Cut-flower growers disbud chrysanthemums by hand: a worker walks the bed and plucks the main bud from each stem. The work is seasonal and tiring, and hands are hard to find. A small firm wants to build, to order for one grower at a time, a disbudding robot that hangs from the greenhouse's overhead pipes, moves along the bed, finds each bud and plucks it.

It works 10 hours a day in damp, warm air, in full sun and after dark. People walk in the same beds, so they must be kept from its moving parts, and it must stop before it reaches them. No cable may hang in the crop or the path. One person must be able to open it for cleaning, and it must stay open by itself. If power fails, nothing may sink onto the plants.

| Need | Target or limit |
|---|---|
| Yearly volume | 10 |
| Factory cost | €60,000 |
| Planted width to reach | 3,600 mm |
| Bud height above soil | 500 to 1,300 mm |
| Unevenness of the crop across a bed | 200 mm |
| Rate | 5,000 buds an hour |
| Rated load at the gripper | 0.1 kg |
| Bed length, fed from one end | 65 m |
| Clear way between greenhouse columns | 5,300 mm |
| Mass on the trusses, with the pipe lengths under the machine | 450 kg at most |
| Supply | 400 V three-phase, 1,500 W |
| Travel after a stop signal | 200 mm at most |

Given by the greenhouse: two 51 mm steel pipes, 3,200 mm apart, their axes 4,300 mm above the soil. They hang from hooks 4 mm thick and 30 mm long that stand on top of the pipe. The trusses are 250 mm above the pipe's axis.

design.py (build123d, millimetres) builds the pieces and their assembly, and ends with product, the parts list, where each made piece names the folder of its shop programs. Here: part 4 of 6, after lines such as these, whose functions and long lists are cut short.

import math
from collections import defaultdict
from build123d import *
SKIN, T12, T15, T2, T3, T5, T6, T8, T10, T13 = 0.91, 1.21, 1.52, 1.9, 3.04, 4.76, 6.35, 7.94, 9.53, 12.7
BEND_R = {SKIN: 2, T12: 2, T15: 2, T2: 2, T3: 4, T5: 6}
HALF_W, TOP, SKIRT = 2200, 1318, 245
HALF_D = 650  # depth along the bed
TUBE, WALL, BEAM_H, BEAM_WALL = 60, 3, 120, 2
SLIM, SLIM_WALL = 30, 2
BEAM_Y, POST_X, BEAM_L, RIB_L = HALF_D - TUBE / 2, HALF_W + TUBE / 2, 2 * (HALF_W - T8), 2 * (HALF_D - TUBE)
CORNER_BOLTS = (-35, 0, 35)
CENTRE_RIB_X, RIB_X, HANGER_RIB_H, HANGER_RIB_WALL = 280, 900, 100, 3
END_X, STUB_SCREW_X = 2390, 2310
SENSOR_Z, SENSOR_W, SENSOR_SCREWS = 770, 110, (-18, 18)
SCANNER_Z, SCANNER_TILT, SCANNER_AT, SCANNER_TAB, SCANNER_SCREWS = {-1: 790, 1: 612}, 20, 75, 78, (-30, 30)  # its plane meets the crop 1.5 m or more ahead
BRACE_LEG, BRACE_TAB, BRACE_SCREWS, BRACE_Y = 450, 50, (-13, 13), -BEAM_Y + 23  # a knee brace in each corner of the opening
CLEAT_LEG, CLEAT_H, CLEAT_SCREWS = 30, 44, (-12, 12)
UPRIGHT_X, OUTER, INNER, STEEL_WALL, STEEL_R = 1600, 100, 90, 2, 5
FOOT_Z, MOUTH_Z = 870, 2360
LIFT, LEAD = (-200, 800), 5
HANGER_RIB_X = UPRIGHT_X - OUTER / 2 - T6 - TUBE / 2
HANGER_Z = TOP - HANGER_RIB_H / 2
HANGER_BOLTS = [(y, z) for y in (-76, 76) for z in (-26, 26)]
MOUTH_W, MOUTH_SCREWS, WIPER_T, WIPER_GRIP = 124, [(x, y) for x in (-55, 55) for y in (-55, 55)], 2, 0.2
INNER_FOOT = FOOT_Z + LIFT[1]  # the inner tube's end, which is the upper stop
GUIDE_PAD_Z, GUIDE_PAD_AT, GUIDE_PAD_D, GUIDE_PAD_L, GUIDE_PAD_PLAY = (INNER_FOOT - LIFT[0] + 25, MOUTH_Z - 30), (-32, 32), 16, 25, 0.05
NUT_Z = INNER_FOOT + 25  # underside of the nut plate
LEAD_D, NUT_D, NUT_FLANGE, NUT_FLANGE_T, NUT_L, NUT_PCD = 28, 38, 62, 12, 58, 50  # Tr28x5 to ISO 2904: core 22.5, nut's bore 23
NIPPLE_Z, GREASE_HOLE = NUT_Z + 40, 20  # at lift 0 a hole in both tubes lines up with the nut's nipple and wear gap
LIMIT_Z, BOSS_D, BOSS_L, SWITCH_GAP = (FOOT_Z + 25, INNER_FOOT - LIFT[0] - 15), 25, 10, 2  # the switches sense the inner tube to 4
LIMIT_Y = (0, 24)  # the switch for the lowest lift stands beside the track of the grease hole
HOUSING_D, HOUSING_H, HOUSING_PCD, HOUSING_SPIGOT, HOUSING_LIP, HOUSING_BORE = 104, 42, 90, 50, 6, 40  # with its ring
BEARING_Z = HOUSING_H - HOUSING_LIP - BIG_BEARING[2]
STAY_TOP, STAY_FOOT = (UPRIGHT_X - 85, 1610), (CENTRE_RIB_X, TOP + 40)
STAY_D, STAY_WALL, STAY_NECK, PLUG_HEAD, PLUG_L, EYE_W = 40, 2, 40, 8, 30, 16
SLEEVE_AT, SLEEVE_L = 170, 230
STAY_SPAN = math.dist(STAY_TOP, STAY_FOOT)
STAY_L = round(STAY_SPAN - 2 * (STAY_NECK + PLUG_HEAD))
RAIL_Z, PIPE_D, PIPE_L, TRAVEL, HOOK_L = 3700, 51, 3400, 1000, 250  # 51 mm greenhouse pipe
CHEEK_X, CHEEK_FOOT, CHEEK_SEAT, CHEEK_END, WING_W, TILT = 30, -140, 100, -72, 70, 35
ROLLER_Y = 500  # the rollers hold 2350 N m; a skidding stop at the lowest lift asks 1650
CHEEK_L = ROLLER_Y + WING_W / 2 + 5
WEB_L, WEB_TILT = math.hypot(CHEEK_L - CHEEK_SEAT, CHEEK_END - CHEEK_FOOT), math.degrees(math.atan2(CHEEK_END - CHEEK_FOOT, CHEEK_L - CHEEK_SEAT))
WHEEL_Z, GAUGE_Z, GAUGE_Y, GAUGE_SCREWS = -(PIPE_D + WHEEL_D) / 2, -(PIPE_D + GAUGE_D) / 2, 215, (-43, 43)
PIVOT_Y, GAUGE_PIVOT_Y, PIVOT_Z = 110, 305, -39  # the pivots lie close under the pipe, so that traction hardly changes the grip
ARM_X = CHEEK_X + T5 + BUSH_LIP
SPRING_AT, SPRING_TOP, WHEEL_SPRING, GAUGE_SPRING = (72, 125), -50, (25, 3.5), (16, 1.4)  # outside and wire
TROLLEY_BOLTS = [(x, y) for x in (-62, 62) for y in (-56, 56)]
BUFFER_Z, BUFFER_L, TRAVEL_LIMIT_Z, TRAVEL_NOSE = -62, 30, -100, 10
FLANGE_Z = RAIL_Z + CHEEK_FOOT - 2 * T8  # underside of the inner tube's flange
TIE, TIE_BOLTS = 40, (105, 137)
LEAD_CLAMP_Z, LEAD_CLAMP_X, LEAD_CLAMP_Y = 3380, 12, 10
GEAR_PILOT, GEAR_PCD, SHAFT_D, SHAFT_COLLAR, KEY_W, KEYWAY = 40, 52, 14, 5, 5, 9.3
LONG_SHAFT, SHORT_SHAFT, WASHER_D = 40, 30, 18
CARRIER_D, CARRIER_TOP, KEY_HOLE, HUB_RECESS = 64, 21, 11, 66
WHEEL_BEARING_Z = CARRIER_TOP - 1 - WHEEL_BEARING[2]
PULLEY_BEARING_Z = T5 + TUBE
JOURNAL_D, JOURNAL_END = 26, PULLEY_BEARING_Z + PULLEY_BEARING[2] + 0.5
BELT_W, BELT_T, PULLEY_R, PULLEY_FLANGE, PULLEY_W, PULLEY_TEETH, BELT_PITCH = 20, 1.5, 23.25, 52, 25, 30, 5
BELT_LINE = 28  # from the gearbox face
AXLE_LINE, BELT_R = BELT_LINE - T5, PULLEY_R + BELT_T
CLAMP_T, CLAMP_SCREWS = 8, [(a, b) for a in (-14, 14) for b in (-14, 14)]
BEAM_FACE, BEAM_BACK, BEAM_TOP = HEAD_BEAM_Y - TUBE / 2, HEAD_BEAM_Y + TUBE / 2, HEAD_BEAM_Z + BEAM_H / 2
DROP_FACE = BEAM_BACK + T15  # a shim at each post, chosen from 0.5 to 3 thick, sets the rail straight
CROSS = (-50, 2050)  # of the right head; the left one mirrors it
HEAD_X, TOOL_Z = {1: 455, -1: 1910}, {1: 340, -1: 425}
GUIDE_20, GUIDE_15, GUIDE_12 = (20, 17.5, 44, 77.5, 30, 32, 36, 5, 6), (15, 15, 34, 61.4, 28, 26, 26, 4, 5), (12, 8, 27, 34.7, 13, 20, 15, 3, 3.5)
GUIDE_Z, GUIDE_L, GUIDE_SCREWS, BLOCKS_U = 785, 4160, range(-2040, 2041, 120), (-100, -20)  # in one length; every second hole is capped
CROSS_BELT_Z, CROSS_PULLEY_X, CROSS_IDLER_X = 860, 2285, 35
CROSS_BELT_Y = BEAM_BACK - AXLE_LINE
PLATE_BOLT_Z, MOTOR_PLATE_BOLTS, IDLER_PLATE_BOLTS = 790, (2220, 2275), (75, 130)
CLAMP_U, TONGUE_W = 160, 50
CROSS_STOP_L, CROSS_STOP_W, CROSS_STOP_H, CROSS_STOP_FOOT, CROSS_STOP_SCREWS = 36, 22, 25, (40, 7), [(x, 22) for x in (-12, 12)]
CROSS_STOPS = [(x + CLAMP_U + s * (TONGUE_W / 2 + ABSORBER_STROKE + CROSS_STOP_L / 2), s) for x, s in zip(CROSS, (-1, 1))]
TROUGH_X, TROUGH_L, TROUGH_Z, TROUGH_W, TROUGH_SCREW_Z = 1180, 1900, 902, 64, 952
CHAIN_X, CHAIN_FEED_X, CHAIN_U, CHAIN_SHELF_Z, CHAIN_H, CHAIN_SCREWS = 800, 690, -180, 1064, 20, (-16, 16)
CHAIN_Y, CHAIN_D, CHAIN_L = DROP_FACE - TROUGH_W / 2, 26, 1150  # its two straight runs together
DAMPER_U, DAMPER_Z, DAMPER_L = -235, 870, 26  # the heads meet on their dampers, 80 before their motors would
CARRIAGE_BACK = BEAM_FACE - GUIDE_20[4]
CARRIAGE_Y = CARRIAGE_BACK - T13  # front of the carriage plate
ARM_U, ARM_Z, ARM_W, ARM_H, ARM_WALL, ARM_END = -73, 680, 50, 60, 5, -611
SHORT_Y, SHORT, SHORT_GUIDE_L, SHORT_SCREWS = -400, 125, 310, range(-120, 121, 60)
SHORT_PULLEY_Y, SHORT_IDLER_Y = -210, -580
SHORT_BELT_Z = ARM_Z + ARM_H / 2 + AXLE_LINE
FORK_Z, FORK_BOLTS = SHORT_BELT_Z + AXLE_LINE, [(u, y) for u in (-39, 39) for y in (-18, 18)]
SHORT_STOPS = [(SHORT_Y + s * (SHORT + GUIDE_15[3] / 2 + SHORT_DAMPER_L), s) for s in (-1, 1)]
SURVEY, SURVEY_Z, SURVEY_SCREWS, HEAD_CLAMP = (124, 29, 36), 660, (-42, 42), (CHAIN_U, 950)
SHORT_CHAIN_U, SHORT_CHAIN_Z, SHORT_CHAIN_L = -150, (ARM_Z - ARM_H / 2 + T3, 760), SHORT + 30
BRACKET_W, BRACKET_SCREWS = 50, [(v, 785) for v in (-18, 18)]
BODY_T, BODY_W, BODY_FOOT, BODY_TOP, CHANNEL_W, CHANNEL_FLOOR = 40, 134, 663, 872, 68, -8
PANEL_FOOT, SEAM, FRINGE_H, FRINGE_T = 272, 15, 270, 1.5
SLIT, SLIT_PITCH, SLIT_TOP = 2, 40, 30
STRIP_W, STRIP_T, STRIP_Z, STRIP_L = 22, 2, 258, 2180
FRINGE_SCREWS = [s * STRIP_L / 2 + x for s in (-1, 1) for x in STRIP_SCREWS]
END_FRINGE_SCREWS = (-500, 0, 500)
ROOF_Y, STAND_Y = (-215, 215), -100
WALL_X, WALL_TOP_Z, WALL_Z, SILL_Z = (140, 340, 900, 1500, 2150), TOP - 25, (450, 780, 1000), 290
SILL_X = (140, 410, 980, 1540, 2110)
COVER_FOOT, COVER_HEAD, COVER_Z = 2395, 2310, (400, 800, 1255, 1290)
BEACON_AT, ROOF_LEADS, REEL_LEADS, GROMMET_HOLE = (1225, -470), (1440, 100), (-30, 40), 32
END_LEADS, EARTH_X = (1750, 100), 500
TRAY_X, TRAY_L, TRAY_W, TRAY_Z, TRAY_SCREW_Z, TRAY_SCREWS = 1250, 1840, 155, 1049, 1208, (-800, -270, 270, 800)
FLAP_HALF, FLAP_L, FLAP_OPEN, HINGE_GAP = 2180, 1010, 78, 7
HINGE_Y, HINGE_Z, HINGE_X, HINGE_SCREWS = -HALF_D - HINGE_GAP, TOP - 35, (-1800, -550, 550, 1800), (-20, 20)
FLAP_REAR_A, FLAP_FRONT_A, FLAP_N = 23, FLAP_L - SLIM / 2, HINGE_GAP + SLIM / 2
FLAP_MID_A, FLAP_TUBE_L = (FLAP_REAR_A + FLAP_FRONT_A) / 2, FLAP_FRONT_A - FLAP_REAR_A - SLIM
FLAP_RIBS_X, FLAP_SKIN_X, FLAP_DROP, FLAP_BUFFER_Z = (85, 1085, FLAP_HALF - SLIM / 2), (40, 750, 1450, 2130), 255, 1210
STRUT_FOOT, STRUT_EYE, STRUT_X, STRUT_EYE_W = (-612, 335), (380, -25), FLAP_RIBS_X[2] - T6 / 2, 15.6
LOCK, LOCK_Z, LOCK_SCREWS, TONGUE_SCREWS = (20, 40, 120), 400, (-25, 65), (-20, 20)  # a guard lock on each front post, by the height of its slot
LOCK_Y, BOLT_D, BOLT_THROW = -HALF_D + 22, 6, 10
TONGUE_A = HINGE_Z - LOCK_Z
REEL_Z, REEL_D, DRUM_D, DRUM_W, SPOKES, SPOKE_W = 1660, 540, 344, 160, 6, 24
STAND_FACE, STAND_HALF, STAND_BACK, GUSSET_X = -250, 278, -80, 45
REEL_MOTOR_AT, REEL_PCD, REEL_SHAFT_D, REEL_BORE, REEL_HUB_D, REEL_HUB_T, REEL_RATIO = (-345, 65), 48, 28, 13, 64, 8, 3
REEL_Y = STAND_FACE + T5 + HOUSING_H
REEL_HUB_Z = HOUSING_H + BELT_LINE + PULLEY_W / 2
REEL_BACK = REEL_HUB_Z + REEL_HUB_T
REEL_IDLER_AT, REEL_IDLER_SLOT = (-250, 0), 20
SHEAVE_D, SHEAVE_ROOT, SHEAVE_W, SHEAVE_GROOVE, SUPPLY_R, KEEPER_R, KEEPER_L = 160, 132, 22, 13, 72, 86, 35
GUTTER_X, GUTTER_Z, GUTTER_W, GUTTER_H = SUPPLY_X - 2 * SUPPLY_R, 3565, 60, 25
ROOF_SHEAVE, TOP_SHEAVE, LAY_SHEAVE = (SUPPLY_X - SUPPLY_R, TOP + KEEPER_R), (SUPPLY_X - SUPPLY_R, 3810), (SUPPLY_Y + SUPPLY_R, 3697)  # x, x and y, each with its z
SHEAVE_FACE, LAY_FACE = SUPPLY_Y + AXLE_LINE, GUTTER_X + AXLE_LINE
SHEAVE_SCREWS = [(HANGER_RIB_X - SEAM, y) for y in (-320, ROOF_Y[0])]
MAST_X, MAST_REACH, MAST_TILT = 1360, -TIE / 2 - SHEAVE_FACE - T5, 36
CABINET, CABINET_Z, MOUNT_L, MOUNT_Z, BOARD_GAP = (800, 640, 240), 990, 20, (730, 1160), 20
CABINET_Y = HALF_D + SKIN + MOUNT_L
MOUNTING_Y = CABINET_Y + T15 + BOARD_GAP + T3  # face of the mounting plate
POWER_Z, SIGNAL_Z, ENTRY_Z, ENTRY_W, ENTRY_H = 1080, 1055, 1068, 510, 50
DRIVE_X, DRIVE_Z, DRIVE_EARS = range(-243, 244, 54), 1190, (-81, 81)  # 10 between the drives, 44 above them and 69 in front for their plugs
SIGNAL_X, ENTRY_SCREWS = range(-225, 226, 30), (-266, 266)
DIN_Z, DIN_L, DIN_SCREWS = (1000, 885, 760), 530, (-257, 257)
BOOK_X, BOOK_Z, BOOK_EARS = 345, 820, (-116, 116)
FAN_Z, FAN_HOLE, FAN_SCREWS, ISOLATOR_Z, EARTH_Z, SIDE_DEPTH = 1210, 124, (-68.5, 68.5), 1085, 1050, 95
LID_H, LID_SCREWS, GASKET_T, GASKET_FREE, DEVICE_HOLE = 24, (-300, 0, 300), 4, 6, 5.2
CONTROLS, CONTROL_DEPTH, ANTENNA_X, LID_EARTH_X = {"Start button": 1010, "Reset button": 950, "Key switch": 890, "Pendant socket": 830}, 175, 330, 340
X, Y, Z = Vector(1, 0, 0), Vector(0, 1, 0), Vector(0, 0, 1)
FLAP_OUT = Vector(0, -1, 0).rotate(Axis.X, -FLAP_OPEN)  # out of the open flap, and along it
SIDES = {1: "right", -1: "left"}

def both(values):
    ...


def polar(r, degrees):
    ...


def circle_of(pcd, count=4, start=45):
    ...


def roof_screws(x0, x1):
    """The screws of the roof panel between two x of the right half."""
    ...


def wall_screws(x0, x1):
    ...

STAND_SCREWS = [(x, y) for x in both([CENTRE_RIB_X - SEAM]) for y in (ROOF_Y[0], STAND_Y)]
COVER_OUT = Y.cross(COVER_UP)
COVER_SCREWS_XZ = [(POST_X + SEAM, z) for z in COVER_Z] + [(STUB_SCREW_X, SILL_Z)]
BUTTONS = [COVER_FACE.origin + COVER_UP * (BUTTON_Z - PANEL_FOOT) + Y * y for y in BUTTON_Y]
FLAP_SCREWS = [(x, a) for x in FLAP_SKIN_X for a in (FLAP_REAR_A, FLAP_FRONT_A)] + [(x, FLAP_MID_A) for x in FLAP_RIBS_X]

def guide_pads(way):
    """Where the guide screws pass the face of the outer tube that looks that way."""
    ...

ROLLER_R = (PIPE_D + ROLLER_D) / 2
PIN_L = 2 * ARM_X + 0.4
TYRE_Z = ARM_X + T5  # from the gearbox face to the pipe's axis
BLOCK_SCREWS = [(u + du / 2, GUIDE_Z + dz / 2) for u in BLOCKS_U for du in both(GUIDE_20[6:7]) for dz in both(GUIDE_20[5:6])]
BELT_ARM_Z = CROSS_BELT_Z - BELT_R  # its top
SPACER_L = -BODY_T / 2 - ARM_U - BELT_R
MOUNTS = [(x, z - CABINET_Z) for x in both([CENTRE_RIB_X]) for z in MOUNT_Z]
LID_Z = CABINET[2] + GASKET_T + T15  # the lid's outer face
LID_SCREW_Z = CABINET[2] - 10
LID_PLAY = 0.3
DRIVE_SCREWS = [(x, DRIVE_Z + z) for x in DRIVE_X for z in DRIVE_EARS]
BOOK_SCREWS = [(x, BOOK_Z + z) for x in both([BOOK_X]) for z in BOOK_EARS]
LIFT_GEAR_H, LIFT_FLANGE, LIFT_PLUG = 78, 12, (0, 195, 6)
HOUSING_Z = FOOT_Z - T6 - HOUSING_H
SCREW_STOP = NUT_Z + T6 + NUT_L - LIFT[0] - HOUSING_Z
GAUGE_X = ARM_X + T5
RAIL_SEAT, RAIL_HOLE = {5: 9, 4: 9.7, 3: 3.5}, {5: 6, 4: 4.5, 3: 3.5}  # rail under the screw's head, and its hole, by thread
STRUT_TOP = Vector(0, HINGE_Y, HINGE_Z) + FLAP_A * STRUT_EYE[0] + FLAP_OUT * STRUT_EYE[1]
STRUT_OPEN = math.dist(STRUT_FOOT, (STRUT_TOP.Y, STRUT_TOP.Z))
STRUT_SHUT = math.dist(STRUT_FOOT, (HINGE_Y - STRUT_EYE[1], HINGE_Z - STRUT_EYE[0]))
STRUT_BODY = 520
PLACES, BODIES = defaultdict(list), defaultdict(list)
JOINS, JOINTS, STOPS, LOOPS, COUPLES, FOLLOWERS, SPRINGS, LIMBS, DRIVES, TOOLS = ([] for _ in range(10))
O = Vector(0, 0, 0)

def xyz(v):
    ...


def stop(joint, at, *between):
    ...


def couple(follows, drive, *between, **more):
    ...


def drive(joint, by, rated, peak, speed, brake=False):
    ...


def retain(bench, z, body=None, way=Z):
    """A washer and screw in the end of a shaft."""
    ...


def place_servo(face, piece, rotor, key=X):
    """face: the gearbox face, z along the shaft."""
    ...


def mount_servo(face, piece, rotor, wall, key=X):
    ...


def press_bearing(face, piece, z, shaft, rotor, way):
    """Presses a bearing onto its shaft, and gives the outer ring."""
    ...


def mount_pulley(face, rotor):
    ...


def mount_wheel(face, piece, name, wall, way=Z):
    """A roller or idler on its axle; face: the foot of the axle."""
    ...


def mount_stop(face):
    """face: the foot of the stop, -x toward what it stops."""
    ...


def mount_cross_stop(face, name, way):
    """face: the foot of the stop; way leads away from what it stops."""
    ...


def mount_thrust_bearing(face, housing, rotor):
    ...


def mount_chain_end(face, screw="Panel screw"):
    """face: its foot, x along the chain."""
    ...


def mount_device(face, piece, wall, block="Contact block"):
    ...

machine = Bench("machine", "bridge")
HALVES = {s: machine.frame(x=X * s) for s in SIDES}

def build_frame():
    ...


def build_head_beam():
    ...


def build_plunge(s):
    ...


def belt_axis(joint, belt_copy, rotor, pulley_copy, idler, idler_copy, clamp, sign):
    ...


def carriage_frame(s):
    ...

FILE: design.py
def build_head(s):
    side, half, carriage = SIDES[s], HALVES[s], carriage_frame(s)
    cross, short, slide = f"{side} cross", f"{side} short", f"{side} slide"

    # Cross slide
    for u in BLOCKS_U:
        carriage.put("Cross block", (u, BEAM_FACE, GUIDE_Z), X, GUIDE_L / 2 - HEAD_X[s] - u + 270, z=-Y)
    bumpers = [mount_cross_stop(half.frame((x, BEAM_FACE + CROSS_STOP_W / 2, BEAM_TOP)), f"{cross} {end} stop", X * way) for (x, way), end in zip(CROSS_STOPS, ("inner", "outer"))]
    half.put("Idler plate", (CROSS_IDLER_X, BEAM_BACK + T8 / 2, CROSS_BELT_Z), Y, 20, x=X, y=Z)
    half.screws(8, 20, [(x, BEAM_BACK + T8, PLATE_BOLT_Z) for x in IDLER_PLATE_BOLTS], Y)
    idler = mount_wheel(half.along((CROSS_IDLER_X, BEAM_BACK, CROSS_BELT_Z), -Y, Z), "Idler", f"{cross} idler", T8, X)
    unit = half.aside(f"{cross} drive")
    unit.put("Cross motor plate", (CROSS_PULLEY_X, BEAM_BACK + T5 / 2, CROSS_BELT_Z), Y, x=X, y=Z)
    face = unit.along((CROSS_PULLEY_X, BEAM_BACK + T5, CROSS_BELT_Z), -Y, Z)
    motor = mount_servo(face, "Cross servo", f"{cross} pulley", T5)
    wheel = face.put("Pulley", O, Z, 45, body=f"{cross} pulley")
    tip = face.aside(f"{cross} journal")
    journal = tip.put("Pulley journal", O, Z, body=f"{cross} pulley")
    ring = press_bearing(tip, "Bearing 6901", PULLEY_BEARING_Z, journal, f"{cross} pulley", Z)
    face.fit(tip, Z, 20)
    face.screws(5, 50, [Z * JOURNAL_END], Z, body=f"{cross} pulley")
    half.fit(unit, Y, 90)
    half.screws(8, 16, [(x, BEAM_BACK + T5, PLATE_BOLT_Z) for x in MOTOR_PLATE_BOLTS], Y)

    # Carriage
    unit, back = carriage.aside(f"{side} carriage weldment"), CARRIAGE_BACK
    plate = [unit.put("Carriage plate", Y * (CARRIAGE_Y + T13 / 2), Y, x=X, y=Z)]
    arm = unit.put("Carriage arm", (ARM_U, SHORT_Y, ARM_Z), -Y, 20, y=Y, z=Z, weld=plate)
    unit.put("Arm shelf", (0, SHORT_Y, SHORT_CHAIN_Z[0] - T3 / 2), -X, 20, x=X, y=Y, weld=[arm])
    unit.put("Motor fork", (ARM_U, CARRIAGE_Y, FORK_Z - T8 / 2), -Y, 20, y=-Y, z=Z, weld=plate)
    tongue = unit.put("Belt arm", (0, back, BELT_ARM_Z - T10 / 2), Y, 20, x=X, y=Y, weld=plate)
    unit.put("Chain shelf", (CHAIN_U, back, CHAIN_SHELF_Z - T5 / 2), Y, 20, y=Y, z=Z, weld=plate)
    unit.put("Survey camera", (ARM_U, back, SURVEY_Z), Y, 20, y=Z, z=Y)
    unit.screws(4, 20, [(ARM_U + u, CARRIAGE_Y, SURVEY_Z) for u in SURVEY_SCREWS], -Y)
    unit.several("Head damper", [(DAMPER_U, CARRIAGE_Y + T13 / 2, DAMPER_Z)], -X)
    unit.put("Lead clamp", (HEAD_CLAMP[0], CARRIAGE_Y, HEAD_CLAMP[1]), -Y, 20, x=X, z=-Y)
    unit.screws(5, 16, [(HEAD_CLAMP[0], CARRIAGE_Y - 6, HEAD_CLAMP[1])], -Y, 20)
    mount_chain_end(unit.along((SHORT_CHAIN_U, SHORT_Y, SHORT_CHAIN_Z[0]), Z, Y))
    carriage.fit(unit, -Y, 120)
    carriage.screws(5, 18, [(u, CARRIAGE_Y, z) for u, z in BLOCK_SCREWS], -Y)
    loop = half.wind("Cross belt", (CROSS_IDLER_X, CROSS_BELT_Y, CROSS_BELT_Z), z=Y)
    half.put("Bearing plate", (CROSS_PULLEY_X, BEAM_FACE - T6 / 2, CROSS_BELT_Z), -Y, 20, x=X, y=Z, glue=[ring])
    half.screws(8, 18, [(x, BEAM_FACE - T6, PLATE_BOLT_Z) for x in MOTOR_PLATE_BOLTS], -Y)
    clamp = carriage.put("Belt clamp", (CLAMP_U, CROSS_BELT_Y, BELT_ARM_Z), Z, 20)
    carriage.screws(4, 16, [(CLAMP_U + u, CROSS_BELT_Y + y, BELT_ARM_Z + CLAMP_T) for u, y in CLAMP_SCREWS], Z)
    half.joint(cross, "slide", "bridge", carriage.body, (HEAD_X[s] + sum(BLOCKS_U) / 2, BEAM_FACE - GUIDE_20[1] / 2, GUIDE_Z), X, range=[x - HEAD_X[s] for x in CROSS],
               **({"after": {"right cross": 200}} if s < 0 else {}))
    for x, bumper in zip(CROSS, bumpers):
        stop(cross, x - HEAD_X[s], tongue, bumper)
    belt_axis(cross, loop, f"{cross} pulley", wheel, f"{cross} idler", idler, clamp, s)
    drive(cross, motor, 250, 750, 1500, brake=True)  # the two ranges overlap; the controller keeps the heads 650 apart, and the brake stops one within 110

    # Short slide
    rail = carriage.along((ARM_U + ARM_W / 2, SHORT_Y, ARM_Z), X, Y)
    rail.put("Short rail", O, Z, 20)
    rail.screws(4, 16, [(y, 0, RAIL_SEAT[4]) for y in SHORT_SCREWS], Z)
    runner = rail.put("Short block", O, -X, 260, body=slide)
    bumpers = [mount_stop(carriage.along((ARM_U + ARM_W / 2, y, ARM_Z), X, Y * way)) for y, way in SHORT_STOPS]
    unit = carriage.aside(f"{short} drive")
    unit.put("Short motor plate", (ARM_U, SHORT_PULLEY_Y, FORK_Z + T5 / 2), Z)
    face = unit.along((ARM_U, SHORT_PULLEY_Y, FORK_Z + T5), -Z, -X)
    motor = mount_servo(face, "Short servo", f"{short} pulley", T5)
    wheel = mount_pulley(face, f"{short} pulley")
    carriage.fit(unit, -Y, 80)
    carriage.screws(5, 12, [(ARM_U + u, SHORT_PULLEY_Y + y, FORK_Z + T5) for u, y in FORK_BOLTS], Z)
    idler = mount_wheel(carriage.along((ARM_U, SHORT_IDLER_Y, ARM_Z + ARM_H / 2), Z), "Idler", f"{short} idler", ARM_WALL)
    loop = carriage.wind("Short belt", (ARM_U, SHORT_IDLER_Y, SHORT_BELT_Z), x=Y)
    build_plunge(s)
    grip = carriage.along((ARM_U + BELT_R, SHORT_Y, SHORT_BELT_Z), -X, Y, body=slide)
    grip.put("Belt spacer", Z * -SPACER_L, -X, 100)
    clamp = grip.copy("Belt clamp")
    grip.steps.append({"put": [clamp], "path": [xyz(grip.way(Z * 10)), xyz(Z * 50), xyz(Y * -110)]})
    grip.screws(4, 45, [(a, b, CLAMP_T) for a, b in CLAMP_SCREWS], Z, 2 * BELT_R)
    bracket = carriage.frame(Y * SHORT_Y, body=slide).aside(f"{short} chain bracket")
    bracket.put("Chain bracket", (-BODY_T / 2, 0, SHORT_CHAIN_Z[1] - T3), Z, y=-X, z=Z)
    mount_chain_end(bracket.along((SHORT_CHAIN_U, 0, SHORT_CHAIN_Z[1]), Z, Y), "Device screw")
    carriage.fit(bracket, -Y, 110)
    carriage.screws(4, 12, [(-BODY_T / 2 - T3, SHORT_Y + v, z) for v, z in BRACKET_SCREWS], -X, body=slide)
    rail.joint(short, "slide", carriage.body, slide, Z * (GUIDE_15[1] / 2), X, range=[-SHORT, SHORT])
    for y, bumper in zip(both([SHORT]), bumpers):
        stop(short, y, runner, bumper)
    belt_axis(short, loop, f"{short} pulley", wheel, f"{short} idler", idler, clamp, -s)
    drive(short, motor, 75, 225, 1000, brake=True)


def upright_frame(s):
    return machine.frame(X * (s * UPRIGHT_X), X * -s, Y * -s)


def build_upright(s):
    side = SIDES[s]
    rotor, unit = f"{side} lift screw", upright_frame(s).aside(f"{side} upright")
    inner = unit.frame(body="trolleys")
    column = inner.put("Inner upright", Z * INNER_FOOT, Z)
    inner.put("Top flange", Z * (FLANGE_Z + T8 / 2), Z, 10, weld=[column])
    inner.put("Nut plate", Z * (NUT_Z + T6 / 2), -Z, 40, weld=[column])
    spindle = unit.aside(f"{side} spindle")
    screw, nut_copy = spindle.step([spindle.copy("Lead screw", Z * HOUSING_Z, body=rotor), spindle.copy("Lead nut", Z * (NUT_Z + T6), body="trolleys")], Z)
    washer = spindle.put("Stop washer", Z * (HOUSING_Z + SCREW_STOP), Z, 10, body=rotor)
    spindle.screws(12, 30, [Z * (HOUSING_Z + SCREW_STOP + T6)], Z, body=rotor)
    unit.fit(spindle, Z, FLANGE_Z - HOUSING_Z + 120)
    inner.screws(6, 16, [(x, y, NUT_Z) for x, y in circle_of(NUT_PCD)], -Z, 30)  # they only keep the nut from turning
    unit.put("Slinger", Z * HOUSING_Z, -Z, 150, body=rotor)
    unit.put("Wiper clamp", Z * (MOUTH_Z + WIPER_T), -Z, MOUTH_Z - HOUSING_Z + 100)
    unit.put("Wiper", Z * MOUTH_Z, -Z, MOUTH_Z - HOUSING_Z + 100)

    outer = unit.aside(f"{side} outer weldment")
    tube = [outer.put("Outer upright", Z * FOOT_Z, Z)]
    foot = outer.put("Upright foot", Z * (FOOT_Z - T6 / 2), -Z, 10, weld=tube)
    outer.put("Mouth flange", Z * (MOUTH_Z - T5), Z, 10, weld=tube)
    outer.put("Hanger flange", ((OUTER + T6) / 2, 0, HANGER_Z), X, 10, x=Y, y=Z, weld=tube)
    outer.put("Stay lug", (UPRIGHT_X - STAY_TOP[0], 0, STAY_TOP[1]), X, 10, x=Z, y=X, weld=tube)
    outer.several("Switch boss", [(-OUTER / 2, y, z) for y, z in zip(LIMIT_Y, LIMIT_Z)], -X, weld=tube)
    for way in (X, Y, -X, -Y):
        outer.several("Pad boss", guide_pads(way), way, weld=tube)
    unit.fit(outer, -Z, MOUTH_Z - HOUSING_Z + 100)
    unit.screws(5, 16, [(x, y, MOUTH_Z + WIPER_T + T8) for x, y in MOUTH_SCREWS], Z)
    for way in (X, Y, -X, -Y):
        unit.several("Guide screw", [at - way * ((OUTER - INNER) / 2 - GUIDE_PAD_PLAY) for at in guide_pads(way)], way)
        unit.several("Thin nut M16", [at + way * BOSS_L for at in guide_pads(way)], way, 15)
    unit.several("Lift limit switch", [(-OUTER / 2 - BOSS_L, y, z) for y, z in zip(LIMIT_Y, LIMIT_Z)], -X, 30)
    unit.several("Blind plug", [(STEEL_WALL - OUTER / 2, 0, NIPPLE_Z)], -X, 10, snap=tube)

    face = unit.frame(Z * HOUSING_Z)
    housing = face.put("Bearing housing", O, -Z, 130)
    mount_thrust_bearing(face, housing, rotor)
    motor = face.step([face.copy("Lift servo", x=X * -s), face.copy("Lift servo shaft", body=rotor)], -Z, 100)
    face.screws(6, 60, [(x, y, -LIFT_FLANGE) for x, y in circle_of(HOUSING_PCD)], -Z)
    retain(face, -LIFT_GEAR_H - 1, rotor, -Z)
    face.along(Z * BEARING_Z, Z).spins(rotor, "bridge")

    here = upright_frame(s)
    here.fit(unit, -X, 150)
    here.screws(12, 30, [(OUTER / 2 + T6 + HANGER_RIB_WALL, y, HANGER_Z + z) for y, z in HANGER_BOLTS], X, TUBE)
    here.several("Locknut M12", [(OUTER / 2, y, HANGER_Z + z) for y, z in HANGER_BOLTS], -X)
    stop("lift", LIFT[0], washer, nut_copy)
    stop("lift", LIFT[1], foot, column)
    couple(rotor, "lift", screw, nut_copy, ratio=360 / LEAD, unit=True)
    drive("lift", motor, 3700, 11100, 30, brake=True)  # 9.4 N m on a screw of 31% efficiency


def build_end_frame(s):
    half = HALVES[s]
    unit, low = half.aside(f"{SIDES[s]} end frame"), SKIRT + TUBE / 2
    rails = [unit.put("Top rail", (POST_X, 0, TOP), Z)]
    stubs = []
    for way, piece in ((-1, "Front post"), (1, "Rear post")):
        post = [unit.put(piece, (POST_X, way * BEAM_Y, SKIRT), Y * way, 20, weld=rails)]
        stubs.append(unit.put("Stub", (STUB_SCREW_X, way * (HALF_D - SLIM / 2), low), X, 20, y=Y * way, z=Z, weld=post))
        if way < 0:
            unit.put("Strut boss", (HALF_W, *STRUT_FOOT), -X, 20, z=-X, weld=post)
    unit.put("Low rail", (END_X - SLIM / 2, 0, SKIRT + SLIM / 2), X, 20, weld=stubs)
    half.fit(unit, X, 200)
    half.screws(8, 12, [(HALF_W + wall, y, TOP - BEAM_H / 2 + z) for y, wall in ((-BEAM_Y, WALL), (BEAM_Y, SLIM_WALL)) for z in CORNER_BOLTS], X, TUBE)
    under = TOP - BEAM_H
    half.put("Knee brace", (HALF_W, BRACE_Y, under), -Y, 70, x=-X if s > 0 else -Z, z=-Y)
    half.panel_screws([(HALF_W - BRACE_LEG + d, -BEAM_Y, under - T3) for d in BRACE_SCREWS], -Z)
    half.panel_screws([(HALF_W - T3, -BEAM_Y, under - BRACE_LEG + d) for d in BRACE_SCREWS], -X)


def build_cable_ways(s):
    half, carriage = HALVES[s], carriage_frame(s)
    half.put("Chain trough", (TROUGH_X, DROP_FACE, TROUGH_Z), Z, 30, y=Y, z=Z)
    half.panel_screws([(x, DROP_FACE - T12, TROUGH_SCREW_Z) for x in (CENTRE_RIB_X, HANGER_RIB_X)], -Y)
    for bench, x, z in ((half, CHAIN_X, TROUGH_Z + T12), (carriage, CHAIN_U, CHAIN_SHELF_Z)):
        mount_chain_end(bench.frame((x, CHAIN_Y, z)))
    half.put("Cable tray", (TRAY_X, HALF_D - TUBE, TRAY_Z - T12), -Y, 30, y=Y, z=Z)
    half.panel_screws([(TRAY_X + dx, HALF_D - TUBE - T12, TRAY_SCREW_Z) for dx in TRAY_SCREWS], -Y)


def build_sill():
    y, z = HALF_D - SLIM, SKIRT + TUBE / 2
    for half in HALVES.values():
        half.put("Sill cleat", (HALF_W, y, z), -X, 20, x=X, z=-Y)
        half.panel_screws([(HALF_W - T2, y - SEAM, z + dz) for dz in CLEAT_SCREWS], -X)
    machine.put("Sill", (0, y + SLIM / 2, z), Y)
    machine.panel_screws([(x, y - T2, z + dz) for x in both([HALF_W - SEAM]) for dz in CLEAT_SCREWS], -Y)


def build_panels():
    roof, wall = TOP + SKIN, HALF_D + SKIN
    sheet = machine.put("Centre roof panel", Z * (roof - SKIN / 2), Z, 80)
    machine.panel_screws([(x, y, roof) for x, y in roof_screws(-CENTRE_RIB_X, CENTRE_RIB_X) if (x, y) not in STAND_SCREWS], Z)
    machine.put("Grommet", (*REEL_LEADS, TOP), Z, 10, snap=[sheet])
    machine.put("Centre wall panel", Y * (wall - SKIN / 2), Y, 20, x=X, y=Z)
    machine.panel_screws([(x, wall, z) for x, z in wall_screws(-CENTRE_RIB_X, CENTRE_RIB_X) + [(x, SILL_Z) for x in both(SILL_X[:1])]], Y)
    for s, half in HALVES.items():
        sheet = half.put(f"{SIDES[s].capitalize()} roof panel", Z * (roof - SKIN / 2), Z, 80, x=X, y=Y)
        end = half.put("End roof panel", Z * (roof - SKIN / 2), X, 200, x=X, y=Y)
        half.put("Grommet", (*END_LEADS, TOP), Z, 10, snap=[end])
        half.panel_screws([(x, y, roof) for x, y in roof_screws(CENTRE_RIB_X, HANGER_RIB_X) + roof_screws(HANGER_RIB_X, POST_X) if (s * x, y) not in SHEAVE_SCREWS], Z)
        half.put("Wall panel", Y * (wall - SKIN / 2), Y, 20, x=X, y=Z)
        half.panel_screws([(x, wall, z) for x, z in wall_screws(CENTRE_RIB_X, POST_X) + [(x, SILL_Z) for x in SILL_X[1:]]], Y)
        if s > 0:
            half.put("Grommet", (*ROOF_LEADS, TOP), Z, 10, snap=[sheet])
            mount_device(half.frame((*BEACON_AT, roof)), "Signal lamp", SKIN)


def scanner_frames(way):
    """The face that carries the bracket, and the top of the scanner, its y running outward."""
    face = machine.along((0, way * HALF_D + SKIN * (way > 0), SCANNER_Z[way]), Y * way, X * -way)
    out, up = (axis.rotate(Axis.X, SCANNER_TILT) for axis in (Z, Y))
    return face, face.frame((Z - up) * (T3 + BEND_R[T3]) + out * SCANNER_AT, -X, out, up)


def build_scanner(way):
    face, top = scanner_frames(way)
    face.put("Scanner bracket", O, Z, 20)
    face.panel_screws([(x, SCANNER_TAB, T3) for x in SENSOR_SCREWS], Z)
    top.put("Scanner", O, -Z, 20)
    top.screws(5, 12, [(0, y, T3) for y in SCANNER_SCREWS], Z)


def build_stay(s):
    half, y = HALVES[s], -(T6 + EYE_W) / 2
    ends = [Vector(x, y, z) for x, z in (STAY_FOOT, STAY_TOP)]
    along = (ends[1] - ends[0]).normalized()
    unit = half.along((ends[0] + ends[1]) / 2, along, Y.cross(along)).aside(f"{SIDES[s]} stay")
    tube = [unit.put("Stay tube", O, Z)]
    if s < 0:
        unit.put("Stay sleeve", Z * (SLEEVE_AT - STAY_SPAN / 2), -Z, 400, press=tube)  # shrunk on by heat
    for way in (-Z, Z):
        unit.put("Stay plug", way * (STAY_L / 2), way, 30, z=way, weld=tube)
        unit.put("Thin nut M12", way * (STAY_L / 2 + PLUG_HEAD), way, 10, z=way)
        unit.put("Rod end", way * (STAY_SPAN / 2), way, 40, z=-way)
    half.fit(unit, -Y, 40)
    half.screws(12, 40, [end - Y * (EYE_W / 2) for end in ends], -Y)
    half.several("Locknut M12", [end + Y * (EYE_W / 2 + T6) for end in ends], Y)


def build_reel():
    unit = machine.aside("reel unit")
    stand = [unit.put("Reel stand", (0, STAND_FACE, REEL_Z), Y, y=Z, z=Y)]
    for x in both([GUSSET_X]):
        unit.put("Reel gusset", (x, STAND_FACE + T5, TOP + SKIN + T5), Y + Z, 20, x=Y, y=Z, weld=stand)
    face = unit.along((0, REEL_Y, REEL_Z), -Y, X)
    housing = face.put("Bearing housing", O, -Z, 20)
    face.put("Nut ring", Z * (HOUSING_H + T5), Z, 10)
    hub = face.aside("reel hub", "reel")
    hub.put("Reel shaft", O, Z)
    wheel = hub.put("Reel pulley", Z * (REEL_HUB_Z - PULLEY_W / 2), -Z, 110)
    face.fit(hub, Z, 80)
    mount_thrust_bearing(face, housing, "reel")
    face.step([face.copy("Slip ring"), face.copy("Slip ring rotor", body="reel")], -Z, 30)
    face.screws(6, 60, [(x, y, -4) for x, y in circle_of(HOUSING_PCD)], -Z)
    face.along(Z * BEARING_Z, Z).spins("reel", "bridge")
    gearbox = face.frame((*REEL_MOTOR_AT, HOUSING_H))
    motor = mount_servo(gearbox, "Reel motor", "reel motor pulley", T5)
    small = mount_pulley(gearbox, "reel motor pulley")
    idler = mount_wheel(face.frame((*REEL_IDLER_AT, HOUSING_H + T5)), "Idler", "reel idler", T5)
    loop = face.wind("Reel belt", Z * (HOUSING_H + BELT_LINE))
    machine.fit(unit, Z, 30)
    machine.panel_screws([(x, y, TOP + SKIN + T5) for x, y in STAND_SCREWS], Z)

    # The spool comes off from the front, which frees the belt.
    front = machine.along((0, REEL_Y, REEL_Z), -Y, X, body="reel")
    spool = front.aside("spool")
    drum = [spool.put("Reel drum", Z * (REEL_BACK + T5), Z)]
    spool.put("Reel flange", Z * (REEL_BACK + T5 + DRUM_W), Z, 10, weld=drum)
    spool.put("Reel flange", Z * REEL_BACK, -Z, 10, weld=drum)
    spool.put("Drum grommet", (-DRUM_D / 2, 0, REEL_BACK + T5 + DRUM_W / 2), X, 10, z=X, snap=drum)
    spool.wind("Wound cable", Z * (REEL_BACK + T5))
    front.fit(spool, Z, 30)
    front.screws(5, 25, [(x, y, REEL_BACK + T5) for x, y in circle_of(REEL_PCD, SPOKES, 90)], Z)

    machine.put("Sheave stand", (ROOF_SHEAVE[0], SHEAVE_FACE, ROOF_SHEAVE[1]), Z, 20, y=Z, z=Y)
    machine.panel_screws([(x, y, TOP + SKIN + T5) for x, y in SHEAVE_SCREWS], Z)
    mount_wheel(machine.along((ROOF_SHEAVE[0], SHEAVE_FACE, ROOF_SHEAVE[1]), -Y), "Sheave", "roof sheave", T5)  # the roof, 5 under its rim, keeps the cable in
    couple("reel idler", "reel motor pulley", idler, small, belt=loop)
    couple("reel motor pulley", "reel", small, wheel, belt=loop)
    drive("reel", motor, 12, 24, 150)


# What stands on the three DIN rails: width, height, depth
DIN_DEVICES = ({"Terminal block": (480, 60, 70)},
               {"Motion controller": (150, 90, 95), "Safety controller": (90, 90, 115), "Wireless link": (30, 90, 95), "Network switch": (50, 90, 95)},
               {"Residual current breaker": (72, 85, 70), "Contactor": (90, 85, 95), "Power supply": (70, 85, 125), "Fuse block": (72, 85, 70), "Reel inverter": (72, 85, 130)})
DIN_X = {piece: 2 * k + sum(size[0] for size in list(row.values())[:k]) + row[piece][0] / 2 - 240 for row in DIN_DEVICES for k, piece in enumerate(row)}
DRIVE_CASE, BOOK_CASE = (44, 150), (70, 160)


def build_cabinet():
    spots = [(x, z) for x in both([CENTRE_RIB_X]) for z in MOUNT_Z]
    machine.several("Rubber mount", [(x, HALF_D + SKIN, z) for x, z in spots], Y)
    machine.screws(8, 10, [(x, HALF_D - SLIM_WALL, z) for x, z in spots], -Y, TUBE)
    box = machine.along((0, CABINET_Y, CABINET_Z), Y, -X)
    width, height, depth = CABINET
    box.put("Cabinet", O, Z, 20)
    box.several("Plate spacer", [(x, y, T15) for x, y in MOUNTS], Z, depth)  # they are the nuts that hold the cabinet on its studs
    box.put("Entry plate", (0, ENTRY_Z - CABINET_Z, T15), Z, depth)
    box.panel_screws([(x, ENTRY_Z - CABINET_Z, T15 + 5) for x in ENTRY_SCREWS], Z)
    board = box.frame((0, -CABINET_Z, MOUNTING_Y - CABINET_Y))
    board.put("Mounting plate", (0, CABINET_Z, -T3 / 2), Z, depth)
    board.screws(8, 10, [(x, z, 0) for x, z in spots], Z)
    board.several("Servo drive", [(x, DRIVE_Z, 0) for x in DRIVE_X], Z, depth)
    for piece, x in zip(("Mains filter", "Vision computer"), both([BOOK_X])):
        board.put(piece, (x, BOOK_Z, 0), Z, depth)
    board.several("Device screw", [(x, z, 2) for x, z in DRIVE_SCREWS + BOOK_SCREWS], Z, 15)
    for z, row in zip(DIN_Z, DIN_DEVICES):
        rail = [board.put("DIN rail", (0, z, 0), Z, depth)]
        board.several("Device screw", [(x, z, 1) for x in DIN_SCREWS], Z, 15)
        for piece in row:
            board.put(piece, (DIN_X[piece], z, 0), Z, depth, snap=rail)
    for s, piece in ((-1, "Filter fan"), (1, "Air outlet")):
        box.put(piece, (s * width / 2, FAN_Z - CABINET_Z, SIDE_DEPTH), X * s, y=Y, z=X * s)
        box.panel_screws([(s * (width / 2 + 4), FAN_Z - CABINET_Z + y, SIDE_DEPTH) for y in FAN_SCREWS], X * s)
    mount_device(box.along((-width / 2, ISOLATOR_Z - CABINET_Z, SIDE_DEPTH), -X), "Isolator handle", T15, "Isolator")
    for piece, z in CONTROLS.items():
        mount_device(box.along((-width / 2, z - CABINET_Z, CONTROL_DEPTH), -X, Z), piece, T15)
    box.several("Antenna", [(ANTENNA_X, height / 2, CONTROL_DEPTH)], Y)
    box.several("Socket nut M12", [(ANTENNA_X, height / 2 - T15, CONTROL_DEPTH)], -Y, 15)
    stud = box.along((width / 2, EARTH_Z - CABINET_Z, SIDE_DEPTH), X, -Z)
    stud.put("Earth lug", Z * -T15, -Z, 10, y=Y, z=-Z)
    stud.screws(5, 12, [Z * (-T15 - 1)], -Z)
    stud.put("Earth lug", O, Z, 15, y=-X, z=Z)
    stud.several("Locknut M5", [Z], Z, 15)
    machine.put("Frame earth lug", (-EARTH_X, HALF_D, WALL_TOP_Z), Y, 10, y=Z, z=Y)
    machine.screws(8, 12, [(-EARTH_X, HALF_D + 1, WALL_TOP_Z)], Y)
    door = box.aside("lid")
    lid = door.put("Cabinet lid", Z * LID_Z, Z, z=-Z)
    door.put("Lid gasket", Z * depth, -Z, 30, glue=[lid])
    stud = door.frame((LID_EARTH_X, EARTH_Z - CABINET_Z, LID_Z))
    stud.screws(5, 12, [O], Z)
    stud.put("Earth lug", Z * -T15, -Z, 15, y=Y, z=-Z)
    stud.several("Locknut M5", [Z * (-T15 - 1)], -Z, 15)
    box.fit(door, Z, 30)
    for s in (-1, 1):
        box.panel_screws([(x, s * (height / 2 + LID_PLAY + T15), LID_SCREW_Z) for x in LID_SCREWS], Y * s)


def build_skirts():
    for half in HALVES.values():
        half.put("Rear fringe", (STRIP_L / 2, HALF_D + FRINGE_T / 2, STRIP_Z), Y, 20, x=X, y=Z)
    machine.several("Clamp strip", [(x, HALF_D + FRINGE_T, STRIP_Z) for x in both([STRIP_L / 2])], Y)
    machine.panel_screws([(x, HALF_D + FRINGE_T + STRIP_T, STRIP_Z) for x in FRINGE_SCREWS], Y)
    for s, half in HALVES.items():
        unit = half.aside(f"{SIDES[s]} end cover")
        unit.put("End cover", O, X)
        for at in BUTTONS:
            mount_device(unit.along(at, COVER_OUT, Y), "Stop button", SKIN)
        half.fit(unit, X, 200)
        half.panel_screws([(POST_X + SEAM, y, TOP + SKIN) for y in ROOF_Y], Z)
        hooked = [(POST_X + SEAM, z) for z in COVER_Z[-2:] if s < 0]
        half.panel_screws([(x, HALF_D + SKIN, z) for x, z in COVER_SCREWS_XZ], Y)
        half.panel_screws([(x, -HALF_D - SKIN, z) for x, z in COVER_SCREWS_XZ if (x, z) not in hooked], -Y)
        if hooked:
            half.put("Tow hook", (POST_X + SEAM, -HALF_D - SKIN - T8 / 2, COVER_Z[-1]), -Y, 20, x=X, y=Z)
            half.panel_screws([(x, -HALF_D - SKIN - T8, z) for x, z in hooked], -Y)
        half.put("End fringe", (END_X + FRINGE_T / 2, 0, STRIP_Z), X, 20, x=Y, y=Z)
        for way in (-Y, Y):
            half.put("Corner fringe", Vector(STUB_SCREW_X, 0, STRIP_Z) + way * (HALF_D + FRINGE_T / 2), way, 20, x=X, y=Z)
        half.put("End clamp strip", Z * STRIP_Z, X, 200)
        half.panel_screws([(END_X + FRINGE_T + T2, y, STRIP_Z) for y in END_FRINGE_SCREWS], X)
        for way in (-Y, Y):
            half.panel_screws([Vector(STUB_SCREW_X, 0, STRIP_Z) + way * (HALF_D + FRINGE_T + T2)], way)


def build_flap():
    pin = Vector(0, HINGE_Y, HINGE_Z)
    here = machine.along(pin, FLAP_OUT, -X, body="flap")
    unit = here.aside("flap frame")
    rear = [unit.put("Flap hinge tube", (0, FLAP_REAR_A, FLAP_N), Z)]
    ribs = [unit.put("Flap rib", (x, FLAP_MID_A, FLAP_N), Y, 20, weld=rear) for x in both(FLAP_RIBS_X)]
    unit.put("Flap edge tube", (0, FLAP_FRONT_A, FLAP_N), Y, 20, weld=ribs)
    for s, rib in ((-1, ribs[2]), (1, ribs[5])):
        unit.put("Flap lug", (s * (STRUT_X + T6 / 2), *STRUT_EYE), -Z, 20, x=Y, y=Z, weld=[rib])
    for x in HINGE_X:
        unit.step([unit.copy("Hinge flap leaf", X * x), machine.copy("Hinge frame leaf", pin - X * x, y=-Z, z=-Y)], -Z, 20)
    unit.panel_screws([(x + dx, FLAP_REAR_A, HINGE_GAP - 2.5) for x in HINGE_X for dx in HINGE_SCREWS], -Z)
    bumpers = machine.several("Bumper", [(x, -HALF_D, FLAP_BUFFER_Z) for x in both(FLAP_RIBS_X[1:2])], -Y)
    machine.fit(unit, -Y)
    machine.panel_screws([(x + dx, -HALF_D - 2.5, HINGE_Z - FLAP_REAR_A) for x in HINGE_X for dx in HINGE_SCREWS], -Y)
    for s in (-1, 1):
        here.put("Lock tongue", (s * FLAP_RIBS_X[2], TONGUE_A, HINGE_GAP), -Z, 10, x=X * s, z=-Z)
        here.panel_screws([(s * FLAP_RIBS_X[2], TONGUE_A + a, HINGE_GAP - 3) for a in TONGUE_SCREWS], -Z)
    skin = HINGE_GAP + SLIM + SKIN
    for s in (-1, 1):
        here.put("Flap panel", Z * (skin - SKIN / 2), Z, 20, x=X * s, y=Y)
        here.panel_screws([(s * x, a, skin) for x, a in FLAP_SCREWS], Z)
    for s, side in SIDES.items():
        name = here.put("Front fringe", (-s * STRIP_L / 2, FLAP_L + FRINGE_T / 2, FLAP_N), Y, 20, x=-X, y=Z)
        root, reach = 5 - SLIT_TOP, STRIP_L / 2
        LIMBS.append({"name": f"{side} fringe", "of": name, "box": [[-reach, -FLAP_DROP - 1, -5], [reach, root, 5]], "at": xyz(here.point((0, FLAP_L + FRINGE_T / 2, FLAP_N + root))), "axis": xyz(X), "range": [-90, 0]})
    here.several("Clamp strip", [(x, FLAP_L + FRINGE_T, FLAP_N) for x in both([STRIP_L / 2])], Y)
    here.panel_screws([(x, FLAP_L + FRINGE_T + STRIP_T, FLAP_N) for x in FRINGE_SCREWS], Y)

    folded = {limb["name"]: -90 for limb in LIMBS}  # the fringe folds by its own weight as the flap shuts
    for s, half in HALVES.items():
        bolt, face = f"{SIDES[s]} lock bolt", half.frame((HALF_W, LOCK_Y, LOCK_Z), Y, Z, -X)
        lock = face.step([face.copy("Guard lock", y=Y, z=Z), face.copy("Guard lock bolt", Z * (LOCK[0] / 2), z=Y, body=bolt)], Z, 20)
        face.panel_screws([(0, y, 8) for y in LOCK_SCREWS], Z)
        face.joint(bolt, "slide", "bridge", bolt, (0, 15, LOCK[0] / 2), -Y, range=[0, BOLT_THROW], holds_by=lock, after={"flap": FLAP_OPEN, **folded})  # it stays thrown without power
        for at in (0, BOLT_THROW):
            stop(bolt, at, *lock)
        tube, rod, spring = f"{SIDES[s]} gas spring", f"{SIDES[s]} gas spring rod", "Locking gas spring" if s > 0 else "Gas spring"
        foot, top = Vector(STRUT_X - 8, *STRUT_FOOT), STRUT_TOP + X * (STRUT_X - 8)
        along = (top - foot).normalized()
        strut = half.step([half.copy(spring, foot, z=along, body=tube),
            half.copy(spring + " rod", top, z=-along, body=rod)], -X, 30)  # one person can release only one
        half.several("Shoulder screw", [foot + X * 8], -X, 40)
        half.several("Shoulder screw", [top + X * 8], -X, 40, body="flap")
        half.several("Locknut M8", [top + X * (8 + T6)], X, 12, body="flap")
        half.joint(tube, "hinge", "bridge", tube, foot, X * s)
        half.joint(rod, "slide", tube, rod, foot + along * STRUT_BODY, along, range=[math.floor(STRUT_SHUT - STRUT_OPEN) - 1, 0])
        LOOPS.append({"between": [rod, "flap"], "at": xyz(half.point(top)), "axis": xyz(X)})
    machine.joint("flap", "hinge", "bridge", "flap", pin + X * HINGE_X[1], X, range=[0, FLAP_OPEN], holds_by=strut, after=folded)
    stop("flap", 0, *strut)
    stop("flap", FLAP_OPEN, ribs[1], bumpers[1])


def trolley_frame(s):
    return upright_frame(s).frame(Z * RAIL_Z, body="trolleys")

def hang_arm(unit, arm, way, pivot_y, spring, wheel, rail, swing):
    """Puts a sprung arm on the cheek that looks that way; its spring presses the wheel under the pipe."""
    pivot, seat = Vector(0, pivot_y, PIVOT_Z), way * SPRING_AT[0] + Y * SPRING_AT[1]
    unit.fit(arm, way, 90)
    retain(unit.along(pivot + way * ARM_X, -way, body=arm.body), PIN_L)
    coil = unit.put(spring, seat + Z * CHEEK_FOOT, way, 40)
    unit.screws(10, 120, [seat + Z * (SPRING_TOP + T5 + 5)], Z)
    unit.several("Nut M10", [seat + Z * (CHEEK_FOOT - T8)], -Z)
    unit.joint(arm.body, "hinge", "trolleys", arm.body, pivot, way, range=[-swing, swing])
    SPRINGS.append({"copy": coil, "from": ["trolleys", xyz(unit.point(seat + Z * CHEEK_FOOT))], "to": [arm.body, xyz(unit.point(seat + Z * SPRING_TOP))]})
    FOLLOWERS.append({"joint": arm.body, "between": [wheel, rail], "toward": 1})


def build_trolley(s):
    side, here = SIDES[s], trolley_frame(s)
    unit, rail = here.aside(f"{side} trolley"), f"Pipe rail-{1 if s > 0 else 2}"
    base = [unit.put("Trolley base", Z * (CHEEK_FOOT - T8 / 2), Z)]
    cheeks = [unit.put("Trolley cheek", way * CHEEK_X, Z, 20, y=Z, z=way, weld=base) for way in (-X, X)]
    buffers, (run, rise) = [], polar(1, WEB_TILT)
    for way in (Y * s, Y * -s):
        unit.put("Trolley web", way * ((CHEEK_SEAT + CHEEK_L) / 2) + Z * ((CHEEK_FOOT + CHEEK_END) / 2), -Z, 20, x=X, z=Z * run - way * rise, weld=cheeks)
        unit.put("Anti-drop plate", way * (CHEEK_L + T5 / 2), way, 20, x=X, y=Z, weld=cheeks)
        buffers += unit.several("Travel buffer", [way * (CHEEK_L + T5) + Z * BUFFER_Z], way)
        unit.several("Travel limit switch", [way * CHEEK_L + Z * TRAVEL_LIMIT_Z], -way, 20)
    for way, cheek in zip((-X, X), cheeks):
        unit.several("Pivot bush", [way * (CHEEK_X + T5) + Vector(0, y, PIVOT_Z) for y in (-PIVOT_Y, GAUGE_PIVOT_Y)], way, 10, press=[cheek])
        up, out = polar(1, TILT)
        radial, axis = way * out + Z * up, Z * out - way * up
        for y in both([ROLLER_Y]):
            name = f"{side} roller {len(PLACES['Roller']) % 4 + 1}"
            roller = mount_wheel(unit.frame(radial * ROLLER_R - axis * AXLE_LINE + Y * y, Y, radial, axis), "Roller", name, T5, Y)
            couple(name, "travel", roller, rail, friction=True)

    wheel, arm = f"{side} drive wheel", unit.aside(f"{side} swing arm", f"{side} swing arm")
    lever = arm.put("Swing arm", (ARM_X, 0, WHEEL_Z), X, y=Z, z=X)
    arm.put("Pivot pin", (ARM_X, -PIVOT_Y, PIVOT_Z), X, PIN_L + 10, z=X, weld=[lever])
    face = arm.along((TYRE_Z, 0, WHEEL_Z), -X, Y * -s)
    motor = place_servo(face, "Travel servo", wheel)
    nave = face.aside(wheel)
    hub = nave.put("Wheel hub", O, Z, body=wheel)
    tyre = nave.put("Tyre", Z * TYRE_Z, Z, 40, body=wheel, press=[hub])
    ring = press_bearing(nave, "Bearing 6805", WHEEL_BEARING_Z, hub, wheel, -Z)
    nave.put("Bearing carrier", O, -Z, 25, glue=[ring])
    face.fit(nave, Z, 45)
    face.screws(5, 30, [(x, y, CARRIER_TOP) for x, y in circle_of(GEAR_PCD)], Z, LONG_SHAFT)
    retain(face, LONG_SHAFT + 0.5, wheel)
    hang_arm(unit, arm, X, -PIVOT_Y, "Wheel spring", tyre, rail, 1)
    couple(wheel, "travel", tyre, rail, friction=True)
    drive("travel", motor, 300, 900, 390, brake=True)  # pressed on with 560 N, the tyre slips at 315 N one way and 365 N the other

    # Each side measures its own way, so the controller keeps the bridge square.
    wheel, arm = f"{side} measuring wheel", unit.aside(f"{side} encoder arm", f"{side} encoder arm")
    lever = arm.put("Encoder arm", (-ARM_X, GAUGE_Y, GAUGE_Z), -X, y=Z, z=-X)
    arm.put("Pivot pin", (-ARM_X, GAUGE_PIVOT_Y, PIVOT_Z), -X, PIN_L + 10, z=-X, weld=[lever])
    face = arm.along((-GAUGE_X, GAUGE_Y, GAUGE_Z), -X, Y)
    encoder = face.step([face.copy("Wheel encoder"), face.copy("Wheel encoder shaft", body=wheel)], Z, 50)
    face.screws(4, 8, [(x, 0, 4) for x in GAUGE_SCREWS], Z)
    gauge = face.put("Measuring wheel", Z * -GAUGE_X, -Z, 30, body=wheel, clamp=encoder[1:])
    face.spins(wheel, arm.body)
    hang_arm(unit, arm, -X, GAUGE_PIVOT_Y, "Encoder spring", gauge, rail, 1.5)
    couple(wheel, "travel", gauge, rail, friction=True)
    here.fit(unit, Z, 30)
    here.screws(12, 35, [(x, y, CHEEK_FOOT) for x, y in TROLLEY_BOLTS], Z)
    here.several("Locknut M12", [(x, y, CHEEK_FOOT - 2 * T8) for x, y in TROLLEY_BOLTS], -Z)
    return buffers


def hang_on_rails(buffers):
    top = machine.frame(body="trolleys")
    unit = top.aside("tie")
    tie = [unit.put("Tie", Z * FLANGE_Z, -Z)]
    middle = Vector(MAST_X, -(TIE + MAST_REACH) / 2, FLANGE_Z - TIE / 2 + MAST_REACH / 2 * math.tan(math.radians(MAST_TILT)))
    arm = unit.put("Sheave arm", middle, -Y, 30, x=X, y=Y.rotate(Axis.X, -MAST_TILT), weld=tie)
    unit.put("Sheave head", (TOP_SHEAVE[0], SHEAVE_FACE, TOP_SHEAVE[1]), -Y, 80, y=Z, z=Y, weld=[arm])
    for name, at, way, keeper in (("top sheave", (TOP_SHEAVE[0], SHEAVE_FACE, TOP_SHEAVE[1]), -Y, Z), ("lay sheave", (LAY_FACE, *LAY_SHEAVE), -X, -Z)):
        mount_wheel(unit.along(at, way), "Sheave", name, T5)
        foot = Vector(at) + keeper * KEEPER_R
        unit.several("Keeper sleeve", [foot], way, 40)  # it keeps the cable in the groove
        unit.screws(6, 50, [foot + way * KEEPER_L], way)
        unit.several("Locknut M6", [foot - way * T5], -way, 15)
    top.fit(unit, -Z, 20)
    top.screws(8, 10, [(x, 0, FLANGE_Z - SLIM_WALL) for x in both([UPRIGHT_X - x for x in TIE_BOLTS])], -Z, TIE)
    for s, half in HALVES.items():
        half.put("Lead clamp", (UPRIGHT_X, INNER / 2, LEAD_CLAMP_Z), Y, 20, x=X, z=Y, body="trolleys")
        half.panel_screws([(UPRIGHT_X, INNER / 2 + 6, LEAD_CLAMP_Z)], Y, body="trolleys")
        rail = machine.frame((s * UPRIGHT_X, 0, RAIL_Z), body="rails")
        rail.put("Pipe rail", O, Y, PIPE_L / 2 + CHEEK_L + 60)
        for way, buffer_copy in zip((-1, 1), buffers[s]):
            face = rail.along(Y * (way * (TRAVEL + CHEEK_L + T5 + BUFFER_L)), Y * way, X * -way)
            stop("travel", way * TRAVEL, buffer_copy, face.put("Rail stop", O, Z, 200))
            face.screws(8, 12, [(0, -PIPE_D / 2 - 12, 19)], -Y)
    machine.put("Cable gutter", (GUTTER_X, 0, GUTTER_Z), Y, PIPE_L, body="rails")


machine.joint("travel", "slide", "rails", "trolleys", (UPRIGHT_X, 0, RAIL_Z), Y, range=[-TRAVEL, TRAVEL])
machine.joint("lift", "slide", "trolleys", "bridge", (UPRIGHT_X, 0, MOUTH_Z), Z, range=LIFT)
build_frame()
build_head_beam()
for stage in (build_head, build_upright, build_end_frame, build_cable_ways):
    for hand in SIDES:
        stage(hand)
build_sill()
build_panels()
for hand in SIDES:
    build_scanner(hand)
    build_stay(hand)
build_reel()
build_cabinet()
build_skirts()
build_flap()
hang_on_rails({hand: build_trolley(hand) for hand in SIDES})


# ---------------------------------------------------------------- cables

CABLES = []
SERVO_LEAD, SIGNAL_LEAD, THIN_LEAD, SUPPLY_LEAD, TOOL_LEAD = 8, 6, 4, 11.6, 3
MAINS_LEAD = 8  # five cores of 1 mm2, behind the 6 A breaker
OVER_LIP = 1095  # where signal leads leave the tray


def cable(d, *legs, finish="black rubber"):
    """Each leg is a bench and the corners of the way in its frame. A fourth number is a corner's radius."""
    corners = [(bench.body, bench.point(tuple(p)[:3]), (*p, 3.6 * d)[3]) for bench, *points in legs for p in points]
    ways = [(b[1] - a[1]).normalized() for a, b in zip(corners, corners[1:])]
    through = [(corners[0][0], corners[0][1], ways[0])]
    for (body, at, r), come, go in zip(corners[1:], ways, ways[1:]):
        reach = r * math.tan(math.radians(come.get_angle(go) / 2))
        through += [(body, at - come * reach, come), (body, at + go * reach, go)]
    through.append((corners[-1][0], corners[-1][1], ways[-1]))
    through = [b for a, b in zip([None, *through], through) if not a or (b[1] - a[1]).length > 1]
    CABLES.append({"d": d, "finish": finish, "through": [[body, xyz(at), xyz(way)] for body, at, way in through]})


def from_drive(k, to_x):
    x, lane = DRIVE_X[5 + k], 455 + 26 * k
    return (x, MOUNTING_Y + 100, DRIVE_Z + DRIVE_EARS[0] + 7), (x, MOUNTING_Y + 100, POWER_Z), (x, lane, POWER_Z), (to_x, lane, POWER_Z)


def from_controls(k, dx=0):
    x = SIGNAL_X[8 + k] + dx
    return (x, MOUNTING_Y + 60, DIN_Z[0] + 30), (x, MOUNTING_Y + 60, SIGNAL_Z)


def along_tray(k, to_x, dx=0):
    x, lane = SIGNAL_X[8 + k] + dx, 446 + 18 * k - dx
    return *from_controls(k, dx), (x, lane, SIGNAL_Z), (to_x - 200, lane, SIGNAL_Z), (to_x - 100, lane, OVER_LIP), (to_x, lane, OVER_LIP)


def service_loop(x, y):
    """Slack on the roof for the lift's whole stroke."""
    return (x, y, 1520, 60), (x, y + 130, 1520, 60), (x, y + 130, 1340, 60), (x, y + 260, 1340, 60), (x, y + 260, 1900, 200)


def lead_clamp_way(side):
    x, y = UPRIGHT_X + side * LEAD_CLAMP_X, INNER / 2 + LEAD_CLAMP_Y
    return (x, y + 50, 3100, 200), (x, y, 3280, 200), (x, y, 3470)
